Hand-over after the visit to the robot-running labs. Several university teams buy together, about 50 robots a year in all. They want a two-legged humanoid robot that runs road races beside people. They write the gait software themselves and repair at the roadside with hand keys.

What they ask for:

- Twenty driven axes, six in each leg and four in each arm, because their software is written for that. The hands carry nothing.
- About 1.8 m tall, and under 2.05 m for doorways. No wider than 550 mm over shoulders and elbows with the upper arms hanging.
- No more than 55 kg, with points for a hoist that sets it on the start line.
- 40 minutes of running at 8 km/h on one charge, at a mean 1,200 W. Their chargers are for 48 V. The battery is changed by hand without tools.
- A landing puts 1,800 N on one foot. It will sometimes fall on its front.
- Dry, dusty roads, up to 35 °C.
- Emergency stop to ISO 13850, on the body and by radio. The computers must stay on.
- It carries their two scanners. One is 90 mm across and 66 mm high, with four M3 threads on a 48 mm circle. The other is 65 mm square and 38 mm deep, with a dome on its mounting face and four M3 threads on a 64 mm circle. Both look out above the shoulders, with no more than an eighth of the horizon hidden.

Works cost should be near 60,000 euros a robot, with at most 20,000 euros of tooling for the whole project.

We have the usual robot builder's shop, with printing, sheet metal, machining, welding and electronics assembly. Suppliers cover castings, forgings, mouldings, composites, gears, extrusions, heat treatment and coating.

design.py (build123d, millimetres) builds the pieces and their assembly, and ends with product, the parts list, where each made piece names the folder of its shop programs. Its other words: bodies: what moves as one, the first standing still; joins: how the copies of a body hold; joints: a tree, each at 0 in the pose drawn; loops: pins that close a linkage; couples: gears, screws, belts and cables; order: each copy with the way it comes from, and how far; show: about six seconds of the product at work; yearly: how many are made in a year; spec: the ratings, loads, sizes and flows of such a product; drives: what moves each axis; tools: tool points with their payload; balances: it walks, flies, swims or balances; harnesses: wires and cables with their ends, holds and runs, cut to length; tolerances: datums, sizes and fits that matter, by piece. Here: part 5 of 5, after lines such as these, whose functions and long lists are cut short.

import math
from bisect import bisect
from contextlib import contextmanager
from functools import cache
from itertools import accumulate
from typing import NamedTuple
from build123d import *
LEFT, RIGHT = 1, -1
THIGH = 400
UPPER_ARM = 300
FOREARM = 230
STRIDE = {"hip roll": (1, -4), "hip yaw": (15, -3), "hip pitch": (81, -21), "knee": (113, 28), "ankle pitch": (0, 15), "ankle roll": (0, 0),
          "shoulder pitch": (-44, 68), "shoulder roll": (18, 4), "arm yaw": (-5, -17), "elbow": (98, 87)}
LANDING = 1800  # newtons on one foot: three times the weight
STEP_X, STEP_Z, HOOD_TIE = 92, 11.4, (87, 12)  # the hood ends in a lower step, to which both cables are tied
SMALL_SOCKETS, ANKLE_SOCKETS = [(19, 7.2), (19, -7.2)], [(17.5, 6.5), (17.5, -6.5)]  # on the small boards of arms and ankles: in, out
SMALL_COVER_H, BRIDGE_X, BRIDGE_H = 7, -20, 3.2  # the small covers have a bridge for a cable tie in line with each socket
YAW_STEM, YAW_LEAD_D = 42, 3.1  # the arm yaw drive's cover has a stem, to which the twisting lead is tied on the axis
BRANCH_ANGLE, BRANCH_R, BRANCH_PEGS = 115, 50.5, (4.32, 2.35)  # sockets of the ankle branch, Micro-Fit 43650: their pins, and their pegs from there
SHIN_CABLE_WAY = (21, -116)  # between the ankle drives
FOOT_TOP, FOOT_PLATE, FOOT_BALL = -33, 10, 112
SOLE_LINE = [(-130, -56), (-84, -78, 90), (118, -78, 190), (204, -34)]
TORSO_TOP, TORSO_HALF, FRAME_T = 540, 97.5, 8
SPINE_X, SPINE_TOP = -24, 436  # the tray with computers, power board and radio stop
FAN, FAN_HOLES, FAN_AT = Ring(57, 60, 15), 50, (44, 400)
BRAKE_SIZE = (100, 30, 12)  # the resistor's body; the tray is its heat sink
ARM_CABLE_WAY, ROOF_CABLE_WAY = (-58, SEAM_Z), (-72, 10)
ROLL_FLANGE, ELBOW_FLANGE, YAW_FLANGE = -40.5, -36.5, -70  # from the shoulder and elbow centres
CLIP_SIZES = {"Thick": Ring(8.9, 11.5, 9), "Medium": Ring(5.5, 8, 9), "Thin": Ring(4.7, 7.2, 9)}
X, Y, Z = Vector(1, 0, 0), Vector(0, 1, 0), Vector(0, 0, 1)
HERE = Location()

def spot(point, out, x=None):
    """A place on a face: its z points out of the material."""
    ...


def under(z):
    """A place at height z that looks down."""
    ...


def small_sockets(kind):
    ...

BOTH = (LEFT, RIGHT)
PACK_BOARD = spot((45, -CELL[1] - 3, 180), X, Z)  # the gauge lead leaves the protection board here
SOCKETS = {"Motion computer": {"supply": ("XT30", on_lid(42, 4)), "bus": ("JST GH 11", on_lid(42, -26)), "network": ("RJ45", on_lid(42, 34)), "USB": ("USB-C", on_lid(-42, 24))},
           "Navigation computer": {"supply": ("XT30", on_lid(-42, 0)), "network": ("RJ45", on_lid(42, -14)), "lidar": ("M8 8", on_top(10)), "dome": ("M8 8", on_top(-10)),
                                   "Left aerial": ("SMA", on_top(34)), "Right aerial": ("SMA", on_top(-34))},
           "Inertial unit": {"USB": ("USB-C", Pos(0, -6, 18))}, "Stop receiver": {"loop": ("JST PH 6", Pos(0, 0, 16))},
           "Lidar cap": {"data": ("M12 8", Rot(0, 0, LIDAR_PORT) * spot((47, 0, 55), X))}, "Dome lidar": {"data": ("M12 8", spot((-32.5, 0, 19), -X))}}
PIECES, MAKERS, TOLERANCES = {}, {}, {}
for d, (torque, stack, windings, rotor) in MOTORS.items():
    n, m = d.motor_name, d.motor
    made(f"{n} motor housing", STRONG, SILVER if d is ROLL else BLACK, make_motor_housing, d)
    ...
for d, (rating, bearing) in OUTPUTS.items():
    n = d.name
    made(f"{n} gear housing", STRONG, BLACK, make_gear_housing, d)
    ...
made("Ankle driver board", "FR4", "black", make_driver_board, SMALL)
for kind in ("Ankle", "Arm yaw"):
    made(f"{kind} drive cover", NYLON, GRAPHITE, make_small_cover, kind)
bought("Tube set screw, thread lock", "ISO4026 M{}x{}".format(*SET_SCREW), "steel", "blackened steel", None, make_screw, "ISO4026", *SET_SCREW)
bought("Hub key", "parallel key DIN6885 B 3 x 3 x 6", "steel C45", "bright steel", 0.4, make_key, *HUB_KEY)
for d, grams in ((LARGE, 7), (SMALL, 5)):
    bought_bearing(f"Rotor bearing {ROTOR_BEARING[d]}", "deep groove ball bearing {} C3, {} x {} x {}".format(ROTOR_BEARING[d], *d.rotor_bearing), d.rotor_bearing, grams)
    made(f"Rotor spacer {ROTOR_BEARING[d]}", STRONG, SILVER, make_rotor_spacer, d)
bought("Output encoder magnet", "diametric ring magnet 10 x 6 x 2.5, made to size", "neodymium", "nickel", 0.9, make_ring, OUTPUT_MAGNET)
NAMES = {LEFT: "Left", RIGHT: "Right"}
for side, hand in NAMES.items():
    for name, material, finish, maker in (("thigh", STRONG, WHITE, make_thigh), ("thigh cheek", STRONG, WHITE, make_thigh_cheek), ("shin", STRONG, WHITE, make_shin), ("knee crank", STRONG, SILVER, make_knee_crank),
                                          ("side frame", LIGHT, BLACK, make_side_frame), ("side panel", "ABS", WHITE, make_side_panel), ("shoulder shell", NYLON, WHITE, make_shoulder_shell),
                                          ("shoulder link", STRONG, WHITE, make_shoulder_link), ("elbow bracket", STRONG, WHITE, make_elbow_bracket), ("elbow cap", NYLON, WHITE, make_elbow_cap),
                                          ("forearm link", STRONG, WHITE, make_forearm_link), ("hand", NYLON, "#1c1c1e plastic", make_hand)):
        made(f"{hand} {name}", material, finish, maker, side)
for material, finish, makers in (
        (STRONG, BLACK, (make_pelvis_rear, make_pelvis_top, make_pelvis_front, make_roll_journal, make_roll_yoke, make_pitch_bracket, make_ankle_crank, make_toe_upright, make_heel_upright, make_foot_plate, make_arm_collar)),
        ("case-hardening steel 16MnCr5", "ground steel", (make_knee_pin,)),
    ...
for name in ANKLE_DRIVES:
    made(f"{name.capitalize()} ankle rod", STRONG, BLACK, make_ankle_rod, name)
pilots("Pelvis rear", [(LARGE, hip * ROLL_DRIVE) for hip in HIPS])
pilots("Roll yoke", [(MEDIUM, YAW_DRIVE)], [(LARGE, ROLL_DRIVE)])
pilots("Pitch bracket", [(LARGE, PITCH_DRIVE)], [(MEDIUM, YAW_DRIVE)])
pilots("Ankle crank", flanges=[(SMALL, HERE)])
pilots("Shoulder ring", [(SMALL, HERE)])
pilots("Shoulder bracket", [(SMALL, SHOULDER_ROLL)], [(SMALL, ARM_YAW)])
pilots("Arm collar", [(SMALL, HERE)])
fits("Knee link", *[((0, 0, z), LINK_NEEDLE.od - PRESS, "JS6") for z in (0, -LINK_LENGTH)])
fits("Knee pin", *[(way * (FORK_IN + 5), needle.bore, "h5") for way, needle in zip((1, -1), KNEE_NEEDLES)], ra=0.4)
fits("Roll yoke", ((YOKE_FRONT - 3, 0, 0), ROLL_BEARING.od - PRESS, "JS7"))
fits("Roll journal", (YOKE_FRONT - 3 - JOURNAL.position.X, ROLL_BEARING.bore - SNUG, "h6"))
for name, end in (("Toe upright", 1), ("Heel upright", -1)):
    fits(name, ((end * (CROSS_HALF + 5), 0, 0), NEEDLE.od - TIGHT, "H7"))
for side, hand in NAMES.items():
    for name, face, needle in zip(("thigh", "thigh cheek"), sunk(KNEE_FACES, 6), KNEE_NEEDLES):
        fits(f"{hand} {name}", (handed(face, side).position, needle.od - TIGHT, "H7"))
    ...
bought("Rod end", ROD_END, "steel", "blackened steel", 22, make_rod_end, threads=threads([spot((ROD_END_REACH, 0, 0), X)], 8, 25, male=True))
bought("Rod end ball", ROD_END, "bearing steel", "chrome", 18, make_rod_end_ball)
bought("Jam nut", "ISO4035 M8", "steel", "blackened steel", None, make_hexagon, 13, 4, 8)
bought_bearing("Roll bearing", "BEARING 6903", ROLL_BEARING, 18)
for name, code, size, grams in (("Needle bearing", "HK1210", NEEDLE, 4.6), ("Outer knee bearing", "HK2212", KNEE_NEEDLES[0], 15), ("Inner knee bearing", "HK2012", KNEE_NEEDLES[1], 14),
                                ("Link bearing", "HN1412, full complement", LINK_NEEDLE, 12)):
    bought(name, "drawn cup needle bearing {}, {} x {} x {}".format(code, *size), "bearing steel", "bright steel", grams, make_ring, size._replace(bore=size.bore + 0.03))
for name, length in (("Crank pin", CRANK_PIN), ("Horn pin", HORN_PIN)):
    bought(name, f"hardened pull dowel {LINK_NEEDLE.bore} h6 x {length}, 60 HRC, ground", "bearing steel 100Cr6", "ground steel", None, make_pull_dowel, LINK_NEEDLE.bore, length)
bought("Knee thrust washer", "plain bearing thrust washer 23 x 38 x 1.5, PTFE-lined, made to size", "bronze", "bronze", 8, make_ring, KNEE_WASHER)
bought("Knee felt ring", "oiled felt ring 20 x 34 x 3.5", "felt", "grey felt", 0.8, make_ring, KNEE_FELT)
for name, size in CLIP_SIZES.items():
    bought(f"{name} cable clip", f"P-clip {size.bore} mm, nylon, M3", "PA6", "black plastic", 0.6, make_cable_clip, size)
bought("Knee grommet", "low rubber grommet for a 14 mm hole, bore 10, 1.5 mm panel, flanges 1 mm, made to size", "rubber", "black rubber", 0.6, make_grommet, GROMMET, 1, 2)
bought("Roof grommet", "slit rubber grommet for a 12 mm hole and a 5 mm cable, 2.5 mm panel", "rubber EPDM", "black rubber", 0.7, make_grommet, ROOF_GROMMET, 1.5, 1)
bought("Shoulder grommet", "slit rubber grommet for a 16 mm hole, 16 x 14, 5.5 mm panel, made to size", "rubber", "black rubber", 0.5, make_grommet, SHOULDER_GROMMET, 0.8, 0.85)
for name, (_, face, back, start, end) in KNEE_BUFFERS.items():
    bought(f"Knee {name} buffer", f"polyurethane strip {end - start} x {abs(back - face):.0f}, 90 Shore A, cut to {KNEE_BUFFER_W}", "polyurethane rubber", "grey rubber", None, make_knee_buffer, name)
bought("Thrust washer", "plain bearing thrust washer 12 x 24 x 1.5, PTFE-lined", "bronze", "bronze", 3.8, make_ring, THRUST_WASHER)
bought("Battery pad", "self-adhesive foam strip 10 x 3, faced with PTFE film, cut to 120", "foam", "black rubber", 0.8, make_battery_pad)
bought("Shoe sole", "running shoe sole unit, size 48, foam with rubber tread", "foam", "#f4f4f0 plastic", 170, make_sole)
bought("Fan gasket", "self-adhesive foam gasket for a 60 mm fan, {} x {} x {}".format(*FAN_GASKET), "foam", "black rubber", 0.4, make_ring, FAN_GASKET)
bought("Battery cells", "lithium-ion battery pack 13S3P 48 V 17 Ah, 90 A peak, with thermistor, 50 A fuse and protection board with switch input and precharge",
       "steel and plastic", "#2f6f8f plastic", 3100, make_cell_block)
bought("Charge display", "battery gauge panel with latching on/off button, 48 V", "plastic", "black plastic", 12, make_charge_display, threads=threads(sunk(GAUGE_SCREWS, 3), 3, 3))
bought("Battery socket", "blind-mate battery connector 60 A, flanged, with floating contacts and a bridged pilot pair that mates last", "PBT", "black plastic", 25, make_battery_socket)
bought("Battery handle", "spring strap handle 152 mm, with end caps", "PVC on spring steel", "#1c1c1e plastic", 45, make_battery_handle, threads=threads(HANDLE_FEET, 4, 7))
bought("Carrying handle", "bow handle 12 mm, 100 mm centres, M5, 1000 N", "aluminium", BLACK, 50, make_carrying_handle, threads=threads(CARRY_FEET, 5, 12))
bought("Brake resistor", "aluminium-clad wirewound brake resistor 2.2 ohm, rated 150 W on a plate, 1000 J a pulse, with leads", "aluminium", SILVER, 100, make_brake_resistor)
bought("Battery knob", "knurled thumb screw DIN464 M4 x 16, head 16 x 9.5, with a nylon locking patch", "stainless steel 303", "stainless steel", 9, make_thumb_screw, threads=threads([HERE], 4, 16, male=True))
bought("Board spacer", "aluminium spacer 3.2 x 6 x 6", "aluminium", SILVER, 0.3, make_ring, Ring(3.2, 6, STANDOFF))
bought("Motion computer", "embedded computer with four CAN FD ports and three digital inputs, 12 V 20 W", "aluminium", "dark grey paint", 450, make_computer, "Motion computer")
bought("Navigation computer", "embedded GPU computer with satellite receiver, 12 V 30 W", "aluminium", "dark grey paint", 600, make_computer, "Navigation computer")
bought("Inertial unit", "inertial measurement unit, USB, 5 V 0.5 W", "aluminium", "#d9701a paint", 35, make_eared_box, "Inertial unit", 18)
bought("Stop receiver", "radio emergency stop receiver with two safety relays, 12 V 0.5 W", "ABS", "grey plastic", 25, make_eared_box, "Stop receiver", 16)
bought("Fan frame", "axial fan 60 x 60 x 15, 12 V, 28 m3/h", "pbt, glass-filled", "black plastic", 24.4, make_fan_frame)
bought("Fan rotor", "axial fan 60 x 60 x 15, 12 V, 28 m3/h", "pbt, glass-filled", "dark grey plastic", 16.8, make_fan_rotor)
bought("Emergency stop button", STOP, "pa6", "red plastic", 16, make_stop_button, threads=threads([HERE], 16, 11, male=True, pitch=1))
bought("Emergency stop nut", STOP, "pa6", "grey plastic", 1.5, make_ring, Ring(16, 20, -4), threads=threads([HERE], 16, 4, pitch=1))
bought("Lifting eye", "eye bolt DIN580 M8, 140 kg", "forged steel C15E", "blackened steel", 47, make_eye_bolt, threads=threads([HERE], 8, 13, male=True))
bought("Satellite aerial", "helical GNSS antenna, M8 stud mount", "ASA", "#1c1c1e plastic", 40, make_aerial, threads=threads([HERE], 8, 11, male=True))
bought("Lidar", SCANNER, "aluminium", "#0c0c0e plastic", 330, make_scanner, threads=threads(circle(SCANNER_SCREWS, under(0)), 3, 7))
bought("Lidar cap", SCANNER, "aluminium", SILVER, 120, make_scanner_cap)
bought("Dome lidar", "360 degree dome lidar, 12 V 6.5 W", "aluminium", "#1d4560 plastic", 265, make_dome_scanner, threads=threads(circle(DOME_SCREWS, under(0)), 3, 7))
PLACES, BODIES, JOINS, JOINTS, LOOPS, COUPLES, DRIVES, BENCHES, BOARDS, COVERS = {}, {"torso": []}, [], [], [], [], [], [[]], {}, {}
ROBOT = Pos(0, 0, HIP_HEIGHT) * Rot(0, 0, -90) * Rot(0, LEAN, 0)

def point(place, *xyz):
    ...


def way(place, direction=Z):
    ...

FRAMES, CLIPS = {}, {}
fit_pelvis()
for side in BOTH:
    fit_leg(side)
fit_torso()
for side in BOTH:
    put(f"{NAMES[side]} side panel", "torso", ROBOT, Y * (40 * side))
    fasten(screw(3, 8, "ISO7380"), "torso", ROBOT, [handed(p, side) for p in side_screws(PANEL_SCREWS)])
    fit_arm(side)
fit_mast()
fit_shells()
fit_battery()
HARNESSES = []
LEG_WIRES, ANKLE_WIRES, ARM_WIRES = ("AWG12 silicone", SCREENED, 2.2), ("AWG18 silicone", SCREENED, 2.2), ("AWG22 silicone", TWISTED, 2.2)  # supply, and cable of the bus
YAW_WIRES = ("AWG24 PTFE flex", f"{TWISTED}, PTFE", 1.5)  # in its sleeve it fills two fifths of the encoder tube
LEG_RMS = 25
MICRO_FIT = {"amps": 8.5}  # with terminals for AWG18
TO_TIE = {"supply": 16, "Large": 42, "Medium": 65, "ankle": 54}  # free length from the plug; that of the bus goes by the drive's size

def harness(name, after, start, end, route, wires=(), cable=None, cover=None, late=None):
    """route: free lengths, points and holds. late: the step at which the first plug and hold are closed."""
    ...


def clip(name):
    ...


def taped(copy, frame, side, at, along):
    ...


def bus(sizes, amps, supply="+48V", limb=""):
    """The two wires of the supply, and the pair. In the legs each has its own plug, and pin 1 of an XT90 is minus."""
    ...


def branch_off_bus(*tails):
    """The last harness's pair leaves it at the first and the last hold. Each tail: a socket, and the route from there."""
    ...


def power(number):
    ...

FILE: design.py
def nearer(joint, toward):
    """Of a driver board's two like sockets, the side of the one that lies this way."""
    return 1 if Vector(way(BOARDS[joint][1], Y)).dot(Vector(toward)) > 0 else -1


def drive_socket(joint, toward, first=1, **more):
    board, frame = BOARDS[joint]
    return {"board": board, "ref": f"J{first + (nearer(joint, toward) < 0)}", "out": way(frame, Z if board.startswith(("Small", "Ankle")) else X), "keyed": "either socket will do", **more}


def drive_tie(joint, toward):
    """The tie on the drive's cover that takes the cable's pull off that socket."""
    cover, frame, side = COVERS[joint], BOARDS[joint][1], nearer(joint, toward)
    kind = cover.split()[0]
    if kind in ("Ankle", "Small"):
        at = BRIDGE_X, side * small_sockets(kind)[0][1], SMALL_COVER_H + BRIDGE_H + (CLIP_SIZES["Medium"].bore if kind == "Ankle" else YAW_LEAD_D) / 2
    else:
        at = HOOD_TIE[0], side * HOOD_TIE[1], STEP_Z - CLIP_SIZES["Thick"].bore / 2
    return {"tie": cover, "at": point(frame, *at), "along": way(frame, X)}


def port(copy, plug, place=HERE, **more):
    piece, number = copy.rsplit("-", 1)
    mouth = PLACES[piece][int(number) - 1] * place
    return {"on": copy, "by": plug, "at": point(mouth), "out": way(mouth), "row": way(mouth, X), **more}


def unit_socket(unit, name):
    return port(f"{unit}-1", *SOCKETS[unit][name], keyed="label")


def led(frame, side, *points):
    return [point(frame, x, side * y, z) for x, y, z in points]


def wire_leg(side):
    hand, s = NAMES[side], NAMES[side].lower()
    yoke, hip, thigh, shin = (FRAMES[f"{s} {link}"] for link in ("yoke", "hip", "thigh", "shin"))

    def at(joint, frame, toward, **more):
        """A drive's socket, the free length from there, and the tie."""
        joint, toward = f"{s} {joint}", way(frame, toward)
        bow = [point(BOARDS[joint][1], 5, nearer(joint, toward) * ANKLE_SOCKETS[0][1], 31)] * ("ankle" in joint)
        return [drive_socket(joint, toward, **more), TO_TIE["ankle" if bow else "supply"], *bow, drive_tie(joint, toward)]

    def lay(name, start, end, route, wires):
        harness(f"{hand} {name}", "Power board-1", start[0], end[0], start[1:] + route + end[-1:] + end[1:-1], *wires, cover="sleeve")

    def tail(joint, frame, toward):
        return [drive_socket(f"{s} {joint}", way(frame, toward), 3), TO_TIE[COVERS[f"{s} {joint}"].split()[0]]]

    def trunk(name, start, end, route):
        lay(name, at(*start), at(*end), route, bus(LEG_WIRES, LEG_RMS))
        branch_off_bus(tail(*start), tail(*end))

    inlet = "hip roll", ROBOT, Y * -side
    lay("leg feed", [power(2 + (side == RIGHT))], at(*inlet),
        [115, *led(ROBOT, side, (-82, 52, 232)), clip(f"{s} waist"), 180, *led(ROBOT, side, (-86, 60, 128), (-107, 24, 124), (-140, 14, 116))], bus(LEG_WIRES, LEG_RMS, limb=f"_{hand[0]}L"))
    branch_off_bus([power(15 + (side == RIGHT)), 110, *led(ROBOT, side, (-58, 56, 228))], tail(*inlet))
    trunk("hip roll loop", ("hip roll", ROBOT, Y * side), ("hip yaw", yoke, X),
          [120, *led(ROBOT, side, (-138, 39, 108), (-115, 35, 80), (-96, 42, 78)), clip(f"{s} pelvis"), 240, *led(ROBOT, side, (-88, 115, 74)), *led(yoke, side, (-40, 122, 52), (6, 114, 32))])
    trunk("hip yaw loop", ("hip yaw", yoke, -X), ("hip pitch", hip, -X),
          [230, *led(yoke, side, (-34, 106, 20), (-48, 64, 2), (-52.6, 0, -4), (-50, -36, -10)), clip(f"{s} yoke"),
           295, *led(yoke, side, (-64, -46, -150), (-66, -40, -226)), *led(hip, side, (-36, -24, -262))])
    trunk("hip pitch loop", ("hip pitch", hip, X), ("knee crank", thigh, Z),
          [350, *led(hip, side, (14, -10, -265), (-20, 4, -300)), *led(thigh, side, (-125, -25, -50), (-82, 15, -66)), clip(f"{s} thigh"), 135, *led(thigh, side, (-80, 70, -56), (-94, 94, -32), (-72, 110, -42))])
    board, frame = BOARDS[f"{s} knee crank"]
    branch = frame * Rot(0, 0, -side * BRANCH_ANGLE)
    lay("knee loop", [{"board": board, "ref": "J6" if side == LEFT else "J5", "out": way(branch, X), **MICRO_FIT}], at("upper ankle crank", shin, Z, fitted_in_place=True, **MICRO_FIT),
        [100, point(branch, 82, 0, 0), taped(f"{hand} thigh-1", thigh, side, (2.5, 50.6, -264), Vector(0, 0.27 * side, 1).normalized()), 85, clip(f"{s} knee"),
         295, *led(thigh, side, (18, 60, -378), (0, 47, -THIGH), (0, 0, -THIGH)), *led(shin, side, (0, -44, 0), (20, -62, -22), (42, -56, -54))], bus(ANKLE_WIRES, 7.6, f"+48V_{hand.upper()}_ANKLE"))
    x, z = SHIN_CABLE_WAY
    lay("shin lead", at("upper ankle crank", shin, -Z, **MICRO_FIT), at("lower ankle crank", shin, Z, **MICRO_FIT),
        [200, *led(shin, side, (42, -52, z + 14), (x + 4, -36, z), (x, 0, z), (x + 4, 36, z), (42, 52, z - 14))], bus(ANKLE_WIRES, 3.8))


def wire_arm(side):
    hand, s = NAMES[side], NAMES[side].lower()
    shoulder, upper = FRAMES[f"{s} shoulder"], FRAMES[f"{s} upper arm"]
    at = lambda joint, frame, toward, **more: drive_socket(f"{s} {joint}", way(frame, toward), **more)
    harness(f"{hand} arm feed", f"@{s} arm", power(4 + (side == RIGHT)), at("shoulder pitch", ROBOT, -Z),
            [108, *led(ROBOT, side, (-50, 60, 356)), taped("Electronics tray-1", ROBOT, side, (-26.3, 70, 428), Z), 90, *led(ROBOT, side, (-24, 58, 448), (-18, 30, 462))], *bus(ARM_WIRES, 1.2, limb=f"_{hand[0]}A"), cover="sleeve")
    harness(f"{hand} shoulder loop", f"@{s} shoulder roll drive", at("shoulder pitch", ROBOT, Z), at("shoulder roll", shoulder, Y * -side),
            [115, *led(ROBOT, side, (-34, 32, 486), (-54, 60, 468)), clip(f"{s} torso"), 385, *led(ROBOT, side, (-58, 96, 400), (-80, 135, 380), (-135, 170, 410)), *led(shoulder, side, (-90, -3, -58), (-40, -3, -57)),
             clip(f"{s} shoulder"), 125, *led(shoulder, side, (8, -14, -50), (33, -10, -25), (41, -8, 5))], *bus(ARM_WIRES, 1), cover="sleeve", late=f"@{s} arm")
    stem = {"tie": COVERS[f"{s} arm yaw"], "at": point(BOARDS[f"{s} arm yaw"][1], 0, 0, SMALL_COVER_H + YAW_STEM), "along": way(upper)}
    harness(f"{hand} arm yaw lead", f"@{s} shoulder roll drive", at("shoulder roll", shoulder, Y * side), at("arm yaw", upper, Y * -side, fitted_in_place=True),
            [46, *led(shoulder, side, (41, 7, 5)), drive_tie(f"{s} shoulder roll", way(shoulder, Y * side)), 185, *led(shoulder, side, (26, 6, -36), (8, 2, -44), (0, 0, -64)),
             *led(upper, side, (0, 0, -30), (0, 0, -70)), stem, 90, *led(upper, side, (8, -6, -130), (18, -8, -105))], *bus(YAW_WIRES, 0.7), cover="sleeve")
    elbow = upper * Pos(0, 0, -UPPER_ARM - YAW_FLANGE)
    harness(f"{hand} elbow lead", f"@{s} shoulder roll drive", at("elbow", upper, -X), at("arm yaw", upper, Y * side),
            [110, *led(elbow, side, (-7, 40, -8), (-5, 35, 26), (0, 22, 60)), taped(f"{hand} elbow bracket-1", elbow, side, (0, 22, 78), Z), 100, *led(elbow, side, (4, 6, 115))],
            *bus(ARM_WIRES, 0.4), cover="twisted", late=f"@{s} elbow drive")


def wire_torso():
    pair = lambda gauge, amps, *nets: [(net, f"AWG{gauge} silicone {'black' if net == 'GND' else 'red' if net[0] == '+' else 'orange'}", amps) for net in nets]
    inside = lambda *points: led(ROBOT, LEFT, *points)
    tray = lambda y, z: taped("Electronics tray-1", ROBOT, LEFT, (SPINE_X + FRAME_T / 2, y, z), X)
    board, motion, navigation = "Power board-1", "Motion computer", "Navigation computer"
    harness("Battery lead", board, port("Battery socket-1", "lead", Pos(0, 1, 26), pitch=8), power(1), [170, *inside((-72, 44, 170), (-88, 26, 214), (-86, 4, 240))],
            [("GND", "8 mm2 silicone black", 25), ("PACK", "8 mm2 silicone red", 25)])
    harness("Brake lead", board, power(14), port("Brake resistor-1", "lead", spot((BRAKE_SIZE[0] / 2, 0, 9), X, Y), pitch=16),
            [180, *inside((-72, -66, 316), (-64, -74, 390), (-44, -72, 419))], pair(16, 8.3, "BRAKE", "+BRAKE"), cover="twisted")
    harness("Motion supply", board, power(7), unit_socket(motion, "supply"), [95, *inside((-66, 36, 356)), tray(63.2, 370), 150, *inside((36, 70, 330), (54, 54, 284))], pair(20, 1.7, "GND", "+12V_A"), cover="twisted")
    harness("Navigation supply", board, power(8), unit_socket(navigation, "supply"), [100, *inside((-66, -50, 356)), tray(-78.8, 376), 110, *inside((50, -62, 380))], pair(20, 4.2, "GND", "+12V_B"), cover="twisted")
    harness("Bus lead", board, power(6), unit_socket(motion, "bus"), [75, *inside((-50, 56, 350)), tray(79.4, 362), 170, *inside((24, 76, 300), (44, 58, 254))],
            [(f"CAN{line}_{limb}", f"AWG28 {colour}", 0.05) for limb in ("LL", "RL", "LA", "RA") for line, colour in (("H", "yellow"), ("L", "green"))]
            + [(f"STATE_{k}", "AWG28 orange", 0.01) for k in (1, 2, "BRAKE")], cover="twisted")
    harness("Network lead", board, unit_socket(motion, "network"), unit_socket(navigation, "network"), [100, *inside((78, 42, 336))], cable={"kind": "Cat6 slim patch cable", "d": 3.8})
    harness("Inertial lead", board, unit_socket(motion, "USB"), unit_socket("Inertial unit", "USB"), [95, *inside((72, -30, 296), (62, -4, 276))], cable={"kind": "USB cable", "d": 3.2, "amps": 0.1})
    harness("Receiver lead", board, power(13), unit_socket("Stop receiver", "loop"), [85, *inside((-58, -8, 368))], pair(24, 0.2, "+12V_STOP", "GND", "LOOP_1", "RUN_1", "LOOP_2", "RUN_2"))
    harness("Stop lead", board, power(12), port("Emergency stop button-1", "solder", under(-34), pitch=3.5), [145, *inside((-66, 58, 280), (-84, 34, 274), (-68, 10, 312))],
            pair(24, 0.2, "+12V_STOP", "LOOP_1", "+12V_STOP", "LOOP_2"), cover="twisted")
    harness("Gauge lead", "Battery cells-1", port("Battery cells-1", "lead", PACK_BOARD, pitch=1.5), port("Charge display-1", "solder", Pos(-10, 0) * under(-6), pitch=1.5),
            [125, *inside((66, -74, 176), (74, -62, 158), (72, -42, 170))],
            [(net, f"AWG30 {colour}", 0.01) for net, colour in (("GAUGE+", "red"), ("GAUGE-", "black"), ("SWITCH", "white"), ("SWITCH_RETURN", "blue"))])
    harness("Pack fan lead", board, power(11), port("Fan frame-1", "lead", spot((-16, FAN.od / 2, 8), Y), pitch=1.5), [120, *inside((-66, -60, 250), (-72, -20, 226))], pair(26, 0.13, "+12V_FAN", "GND"), cover="twisted")
    for side, hand in NAMES.items():
        k = 1 + (side == RIGHT)
        harness(f"{hand} fan lead", board, power(8 + k), port(f"Fan frame-{k + 1}", "lead", spot((16 * side, -FAN.od / 2, 8), -Y), pitch=1.5), [130, *led(ROBOT, side, (-60, 70, 300), (-90, 68, 310))],
                pair(26, 0.13, "+12V_FAN", "GND"), cover="twisted")
        harness(f"{hand} aerial lead", f"Satellite aerial-{k}", unit_socket(navigation, f"{hand} aerial"), port(f"Satellite aerial-{k}", "SMA", under(-11)),
                [125, *led(ROBOT, side, (-12, 40, 458), (-40, 56, 442)), taped(f"{hand} side frame-1", ROBOT, side, (-84, 85.8, 426), X), 130, *led(ROBOT, side, (-118, 90, 429), (-160, 132, 426))],
                cable={"kind": "coax RG178", "d": 1.8}, late="@sensor mast")
    roof = lambda side: led(ROBOT, side, *[(*ROOF_CABLE_WAY, TORSO_TOP + z) for z in (-12, 10)])
    lidar = {"kind": "4x2x0.14 sensor cable", "d": 5, "amps": 1.2}
    harness("Lidar lead", "@sensor mast", unit_socket(navigation, "lidar"), unit_socket("Lidar cap", "data"), [290, *inside((-30, 10, 490)), *roof(LEFT), *inside((-98, 36, 590), (-112, 62, 632))], cable=lidar)
    harness("Dome lead", "@sensor mast", unit_socket(navigation, "dome"), unit_socket("Dome lidar", "data"), [360, *inside((-30, -10, 490)), *roof(RIGHT), *inside((-100, -14, 625), (-116, -6, 710))], cable=lidar)


for side in BOTH:
    wire_leg(side)
    wire_arm(side)
wire_torso()


def stride(lead):
    moves = {}
    for name, angles in STRIDE.items():
        for k, side in enumerate(BOTH):
            moves[f"{NAMES[side].lower()} {name}"] = angles[side != lead] - angles[k]
    return moves


def pose(**angles):
    return {f"{NAMES[side].lower()} {name}": angles.get(name.replace(" ", "_"), (0, 0))[k] - drawn[k] for name, drawn in STRIDE.items() for k, side in enumerate(BOTH)}


def running(lead):
    turn = lambda angles: {name: pair[::lead] for name, pair in angles.items()}
    landing = dict(hip_pitch=(38, -8), knee=(22, 88), ankle_pitch=(-6, 28), ankle_roll=(6, 0), hip_yaw=(8, -4), shoulder_pitch=(-28, 40), shoulder_roll=(16, 10), elbow=(70, 95))
    stance = dict(hip_pitch=(24, 44), knee=(42, 124), ankle_pitch=(-24, 14), ankle_roll=(-5, 4), hip_roll=(-4, 5), shoulder_pitch=(12, 6), shoulder_roll=(14, 14), elbow=(85, 85))
    return [{"move": move, "seconds": 0.5} for move in (pose(**turn(landing)), pose(**turn(stance)), stride(-lead))]


@cache
def solid(maker, sizes):
    return maker(*sizes)


def copies(piece):
    shape = solid(*MAKERS[piece])
    return [Compound(shape.wrapped.Moved(place.wrapped)) for place in PLACES[piece]]


if __name__ == "__main__":
    assembly = Compound(children=[
        *copies("Large motor housing"),  # Large motor housing
        *copies("Large rotor hub"),  # Large rotor hub
        *copies("Large encoder tube"),  # Large encoder tube
        *copies("Large motor stator"),  # Large motor stator
        *copies("Large motor windings"),  # Large motor windings
        *copies("Large motor rotor"),  # Large motor rotor
        *copies("Large sun shaft"),  # Large sun shaft
        *copies("Roll motor housing"),  # Roll motor housing
        *copies("Roll rotor hub"),  # Roll rotor hub
        *copies("Roll encoder tube"),  # Roll encoder tube
        *copies("Roll motor stator"),  # Roll motor stator
        *copies("Roll motor windings"),  # Roll motor windings
        *copies("Roll motor rotor"),  # Roll motor rotor
        *copies("Roll sun shaft"),  # Roll sun shaft
        *copies("Medium motor housing"),  # Medium motor housing
        *copies("Medium rotor hub"),  # Medium rotor hub
        *copies("Medium encoder tube"),  # Medium encoder tube
        *copies("Medium motor stator"),  # Medium motor stator
        *copies("Medium motor windings"),  # Medium motor windings
        *copies("Medium motor rotor"),  # Medium motor rotor
        *copies("Medium sun shaft"),  # Medium sun shaft
        *copies("Small motor housing"),  # Small motor housing
        *copies("Small rotor hub"),  # Small rotor hub
        *copies("Small encoder tube"),  # Small encoder tube
        *copies("Small motor stator"),  # Small motor stator
        *copies("Small motor windings"),  # Small motor windings
        *copies("Small motor rotor"),  # Small motor rotor
        *copies("Small sun shaft"),  # Small sun shaft
        *copies("Large gear housing"),  # Large gear housing
        *copies("Large output flange"),  # Large output flange
        *copies("Large driver board"),  # Large driver board
        *copies("Large bearing shim"),  # Large bearing shim
        *copies("Large drive cover"),  # Large drive cover
        *copies("Large ring gear"),  # Large ring gear
        *copies("Large planet carrier"),  # Large planet carrier
        *copies("Large gear train"),  # Large gear train
        *copies("Large rotor encoder magnet"),  # Large rotor encoder magnet
        *copies("Large heat sink"),  # Large heat sink
        *copies("Large thermal pad"),  # Large thermal pad
        *copies("Large output bearing outer ring"),  # Large output bearing outer ring
        *copies("Large output bearing inner ring"),  # Large output bearing inner ring
        *copies("Large output seal"),  # Large output seal
        *copies("Medium gear housing"),  # Medium gear housing
        *copies("Medium output flange"),  # Medium output flange
        *copies("Medium driver board"),  # Medium driver board
        *copies("Medium bearing shim"),  # Medium bearing shim
        *copies("Medium drive cover"),  # Medium drive cover
        *copies("Medium ring gear"),  # Medium ring gear
        *copies("Medium planet carrier"),  # Medium planet carrier
        *copies("Medium gear train"),  # Medium gear train
        *copies("Medium rotor encoder magnet"),  # Medium rotor encoder magnet
        *copies("Medium heat sink"),  # Medium heat sink
        *copies("Medium thermal pad"),  # Medium thermal pad
        *copies("Medium output bearing outer ring"),  # Medium output bearing outer ring
        *copies("Medium output bearing inner ring"),  # Medium output bearing inner ring
        *copies("Medium output seal"),  # Medium output seal
        *copies("Small gear housing"),  # Small gear housing
        *copies("Small output flange"),  # Small output flange
        *copies("Small driver board"),  # Small driver board
        *copies("Small bearing shim"),  # Small bearing shim
        *copies("Small drive cover"),  # Small drive cover
        *copies("Small ring gear"),  # Small ring gear
        *copies("Small planet carrier"),  # Small planet carrier
        *copies("Small gear train"),  # Small gear train
        *copies("Small rotor encoder magnet"),  # Small rotor encoder magnet
        *copies("Small output bearing outer ring"),  # Small output bearing outer ring
        *copies("Small output bearing inner ring"),  # Small output bearing inner ring
        *copies("Small output seal"),  # Small output seal
        *copies("Ankle driver board"),  # Ankle driver board
        *copies("Ankle drive cover"),  # Ankle drive cover
        *copies("Arm yaw drive cover"),  # Arm yaw drive cover
        *copies("Tube set screw, thread lock"),  # Tube set screw, thread lock
        *copies("Hub key"),  # Hub key
        *copies("Rotor bearing 6802 outer ring"),  # Rotor bearing 6802 outer ring
        *copies("Rotor bearing 6802 inner ring"),  # Rotor bearing 6802 inner ring
        *copies("Rotor spacer 6802"),  # Rotor spacer 6802
        *copies("Rotor bearing 6800 outer ring"),  # Rotor bearing 6800 outer ring
        *copies("Rotor bearing 6800 inner ring"),  # Rotor bearing 6800 inner ring
        *copies("Rotor spacer 6800"),  # Rotor spacer 6800
        *copies("Output encoder magnet"),  # Output encoder magnet
        *copies("Left thigh"),  # Left thigh
        *copies("Left thigh cheek"),  # Left thigh cheek
        *copies("Left shin"),  # Left shin
        *copies("Left knee crank"),  # Left knee crank
        *copies("Left side frame"),  # Left side frame
        *copies("Left side panel"),  # Left side panel
        *copies("Left shoulder shell"),  # Left shoulder shell
        *copies("Left shoulder link"),  # Left shoulder link
        *copies("Left elbow bracket"),  # Left elbow bracket
        *copies("Left elbow cap"),  # Left elbow cap
        *copies("Left forearm link"),  # Left forearm link
        *copies("Left hand"),  # Left hand
        *copies("Right thigh"),  # Right thigh
        *copies("Right thigh cheek"),  # Right thigh cheek
        *copies("Right shin"),  # Right shin
        *copies("Right knee crank"),  # Right knee crank
        *copies("Right side frame"),  # Right side frame
        *copies("Right side panel"),  # Right side panel
        *copies("Right shoulder shell"),  # Right shoulder shell
        *copies("Right shoulder link"),  # Right shoulder link
        *copies("Right elbow bracket"),  # Right elbow bracket
        *copies("Right elbow cap"),  # Right elbow cap
        *copies("Right forearm link"),  # Right forearm link
        *copies("Right hand"),  # Right hand
        *copies("Pelvis rear"),  # Pelvis rear
        *copies("Pelvis top"),  # Pelvis top
        *copies("Pelvis front"),  # Pelvis front
        *copies("Roll journal"),  # Roll journal
        *copies("Roll yoke"),  # Roll yoke
        *copies("Pitch bracket"),  # Pitch bracket
        *copies("Ankle crank"),  # Ankle crank
        *copies("Toe upright"),  # Toe upright
        *copies("Heel upright"),  # Heel upright
        *copies("Foot plate"),  # Foot plate
        *copies("Arm collar"),  # Arm collar
        *copies("Knee pin"),  # Knee pin
        *copies("Knee link"),  # Knee link
        *copies("Ankle cross"),  # Ankle cross
        *copies("Heel shaft"),  # Heel shaft
        *copies("Knee cap"),  # Knee cap
        *copies("Ankle cap"),  # Ankle cap
        *copies("Shoulder ring"),  # Shoulder ring
        *copies("Aerial bar"),  # Aerial bar
        *copies("Neck base"),  # Neck base
        *copies("Neck"),  # Neck
        *copies("Scanner plate"),  # Scanner plate
        *copies("Mast post"),  # Mast post
        *copies("Top plate"),  # Top plate
        *copies("Torso floor"),  # Torso floor
        *copies("Torso shelf"),  # Torso shelf
        *copies("Torso deck"),  # Torso deck
        *copies("Electronics tray"),  # Electronics tray
        *copies("Shoulder bracket"),  # Shoulder bracket
        *copies("Upper arm tube"),  # Upper arm tube
        *copies("Forearm tube"),  # Forearm tube
        *copies("Battery face"),  # Battery face
        *copies("Hip cover"),  # Hip cover
        *copies("Crank cover"),  # Crank cover
        *copies("Chest shell"),  # Chest shell
        *copies("Battery bezel"),  # Battery bezel
        *copies("Back shell"),  # Back shell
        *copies("Lower back shell"),  # Lower back shell
        *copies("Shoulder cap"),  # Shoulder cap
        *copies("Battery case"),  # Battery case
        *copies("Top disc"),  # Top disc
        *copies("Side grip"),  # Side grip
        *copies("Ankle buffer"),  # Ankle buffer
        *copies("Chest window"),  # Chest window
        *copies("Light ring"),  # Light ring
        *copies("Power board"),  # Power board
        *copies("Upper ankle rod"),  # Upper ankle rod
        *copies("Lower ankle rod"),  # Lower ankle rod
        *copies("Rod end"),  # Rod end
        *copies("Rod end ball"),  # Rod end ball
        *copies("Jam nut"),  # Jam nut
        *copies("Roll bearing outer ring"),  # Roll bearing outer ring
        *copies("Roll bearing inner ring"),  # Roll bearing inner ring
        *copies("Needle bearing"),  # Needle bearing
        *copies("Outer knee bearing"),  # Outer knee bearing
        *copies("Inner knee bearing"),  # Inner knee bearing
        *copies("Link bearing"),  # Link bearing
        *copies("Crank pin"),  # Crank pin
        *copies("Horn pin"),  # Horn pin
        *copies("Knee thrust washer"),  # Knee thrust washer
        *copies("Knee felt ring"),  # Knee felt ring
        *copies("Thick cable clip"),  # Thick cable clip
        *copies("Medium cable clip"),  # Medium cable clip
        *copies("Thin cable clip"),  # Thin cable clip
        *copies("Knee grommet"),  # Knee grommet
        *copies("Roof grommet"),  # Roof grommet
        *copies("Shoulder grommet"),  # Shoulder grommet
        *copies("Knee fold buffer"),  # Knee fold buffer
        *copies("Knee stretch buffer"),  # Knee stretch buffer
        *copies("Thrust washer"),  # Thrust washer
        *copies("Battery pad"),  # Battery pad
        *copies("Shoe sole"),  # Shoe sole
        *copies("Fan gasket"),  # Fan gasket
        *copies("Battery cells"),  # Battery cells
        *copies("Charge display"),  # Charge display
        *copies("Battery socket"),  # Battery socket
        *copies("Battery handle"),  # Battery handle
        *copies("Carrying handle"),  # Carrying handle
        *copies("Brake resistor"),  # Brake resistor
        *copies("Battery knob"),  # Battery knob
        *copies("Board spacer"),  # Board spacer
        *copies("Motion computer"),  # Motion computer
        *copies("Navigation computer"),  # Navigation computer
        *copies("Inertial unit"),  # Inertial unit
        *copies("Stop receiver"),  # Stop receiver
        *copies("Fan frame"),  # Fan frame
        *copies("Fan rotor"),  # Fan rotor
        *copies("Emergency stop button"),  # Emergency stop button
        *copies("Emergency stop nut"),  # Emergency stop nut
        *copies("Lifting eye"),  # Lifting eye
        *copies("Satellite aerial"),  # Satellite aerial
        *copies("Lidar"),  # Lidar
        *copies("Lidar cap"),  # Lidar cap
        *copies("Dome lidar"),  # Dome lidar
        *copies("Dowel 5x12"),  # Dowel 5x12
        *copies("Cap screw M6x12, thread lock"),  # Cap screw M6x12, thread lock
        *copies("Dowel 5x10"),  # Dowel 5x10
        *copies("Cap screw M4x25, thread lock"),  # Cap screw M4x25, thread lock
        *copies("Cap screw M5x12, thread lock"),  # Cap screw M5x12, thread lock
        *copies("Button screw M3x6, thread lock"),  # Button screw M3x6, thread lock
        *copies("Dowel 8x20"),  # Dowel 8x20
        *copies("Cap screw M6x20, thread lock"),  # Cap screw M6x20, thread lock
        *copies("Dowel 4x8"),  # Dowel 4x8
        *copies("Cap screw M3x25, thread lock"),  # Cap screw M3x25, thread lock
        *copies("Cap screw M2.5x8, thread lock"),  # Cap screw M2.5x8, thread lock
        *copies("Cap screw M4x10, thread lock"),  # Cap screw M4x10, thread lock
        *copies("Cap screw M6x30, thread lock"),  # Cap screw M6x30, thread lock
        *copies("Cap screw M3x12, thread lock"),  # Cap screw M3x12, thread lock
        *copies("Cap screw M5x25, thread lock"),  # Cap screw M5x25, thread lock
        *copies("Dowel 4x12"),  # Dowel 4x12
        *copies("Cap screw M6x16, thread lock"),  # Cap screw M6x16, thread lock
        *copies("Dowel 12x24"),  # Dowel 12x24
        *copies("Countersunk screw M5x20, thread lock"),  # Countersunk screw M5x20, thread lock
        *copies("Dowel 12x55"),  # Dowel 12x55
        *copies("Button screw M2.5x8, thread lock"),  # Button screw M2.5x8, thread lock
        *copies("Cap screw M3x8, thread lock"),  # Cap screw M3x8, thread lock
        *copies("Dowel 3x6"),  # Dowel 3x6
        *copies("Cap screw M2x20, thread lock"),  # Cap screw M2x20, thread lock
        *copies("Cap screw M2x8, thread lock"),  # Cap screw M2x8, thread lock
        *copies("Cap screw M4x8, thread lock"),  # Cap screw M4x8, thread lock
        *copies("Button screw M8x25, thread lock"),  # Button screw M8x25, thread lock
        *copies("Button screw M5x8, thread lock"),  # Button screw M5x8, thread lock
        *copies("Cap screw M4x16, thread lock"),  # Cap screw M4x16, thread lock
        *copies("Button screw M2.5x10, thread lock"),  # Button screw M2.5x10, thread lock
        *copies("Button screw M3x8, thread lock"),  # Button screw M3x8, thread lock
        *copies("Dowel 6x20"),  # Dowel 6x20
        *copies("Cap screw M3x10, thread lock"),  # Cap screw M3x10, thread lock
        *copies("Cap screw M4x12, thread lock"),  # Cap screw M4x12, thread lock
        *copies("Cap screw M3x14, thread lock"),  # Cap screw M3x14, thread lock
        *copies("Cap screw M4x20, thread lock"),  # Cap screw M4x20, thread lock
        *copies("Dowel 4x10"),  # Dowel 4x10
        *copies("Tapping screw 2.9x9.5"),  # Tapping screw 2.9x9.5
        *copies("Button screw M4x12, thread lock"),  # Button screw M4x12, thread lock
        *copies("Countersunk screw M4x12, thread lock"),  # Countersunk screw M4x12, thread lock
        *copies("Tapping screw 2.9x19"),  # Tapping screw 2.9x19
        *copies("Tapping screw 2.9x22"),  # Tapping screw 2.9x22
        *copies("Cap screw M3x16, thread lock"),  # Cap screw M3x16, thread lock
        *copies("Cap screw M5x16, thread lock"),  # Cap screw M5x16, thread lock
        *copies("Cap screw M4x14, thread lock"),  # Cap screw M4x14, thread lock
        *copies("Button screw M4x8, thread lock"),  # Button screw M4x8, thread lock
        *copies("Tapping screw 2.9x13"),  # Tapping screw 2.9x13
    ])

product = {
    "name": "Running bipedal humanoid robot",
    "yearly": 50,
    "pieces": PIECES,
    "tolerances": TOLERANCES,
    "bodies": BODIES,
    "joins": JOINS,
    "joints": JOINTS,
    "loops": LOOPS,
    "couples": COUPLES,
    "drives": DRIVES,
    "tools": [{"on": f"{hand} hand-1", "at": point(FRAMES[f"{hand.lower()} forearm"], 0, 0, -FOREARM - 90), "payload_kg": 0} for hand in NAMES.values()],  # the hands carry nothing
    "harnesses": HARNESSES,
    "order": BENCHES[0],
    "balances": True,
    "show": 2 * (running(LEFT) + running(RIGHT)),
    # The robot lands on the flat foot. A stumble puts the same load on the ball: the ankle then gives way on to its buffer, and the foot has to bear it
    "spec": {"grams": 55000, "volts": 48, "watts": 1200, "run_hours": 0.67,
             "loads": [{"on": f"Shoe sole-{k}", "newtons": LANDING, "way": way(foot), "at": point(foot, x, 0, SOLE_LINE[1][1])}
                       for k, foot in enumerate((FRAMES["left foot"], FRAMES["right foot"]), 1) for x in (30, FOOT_BALL)]},
}
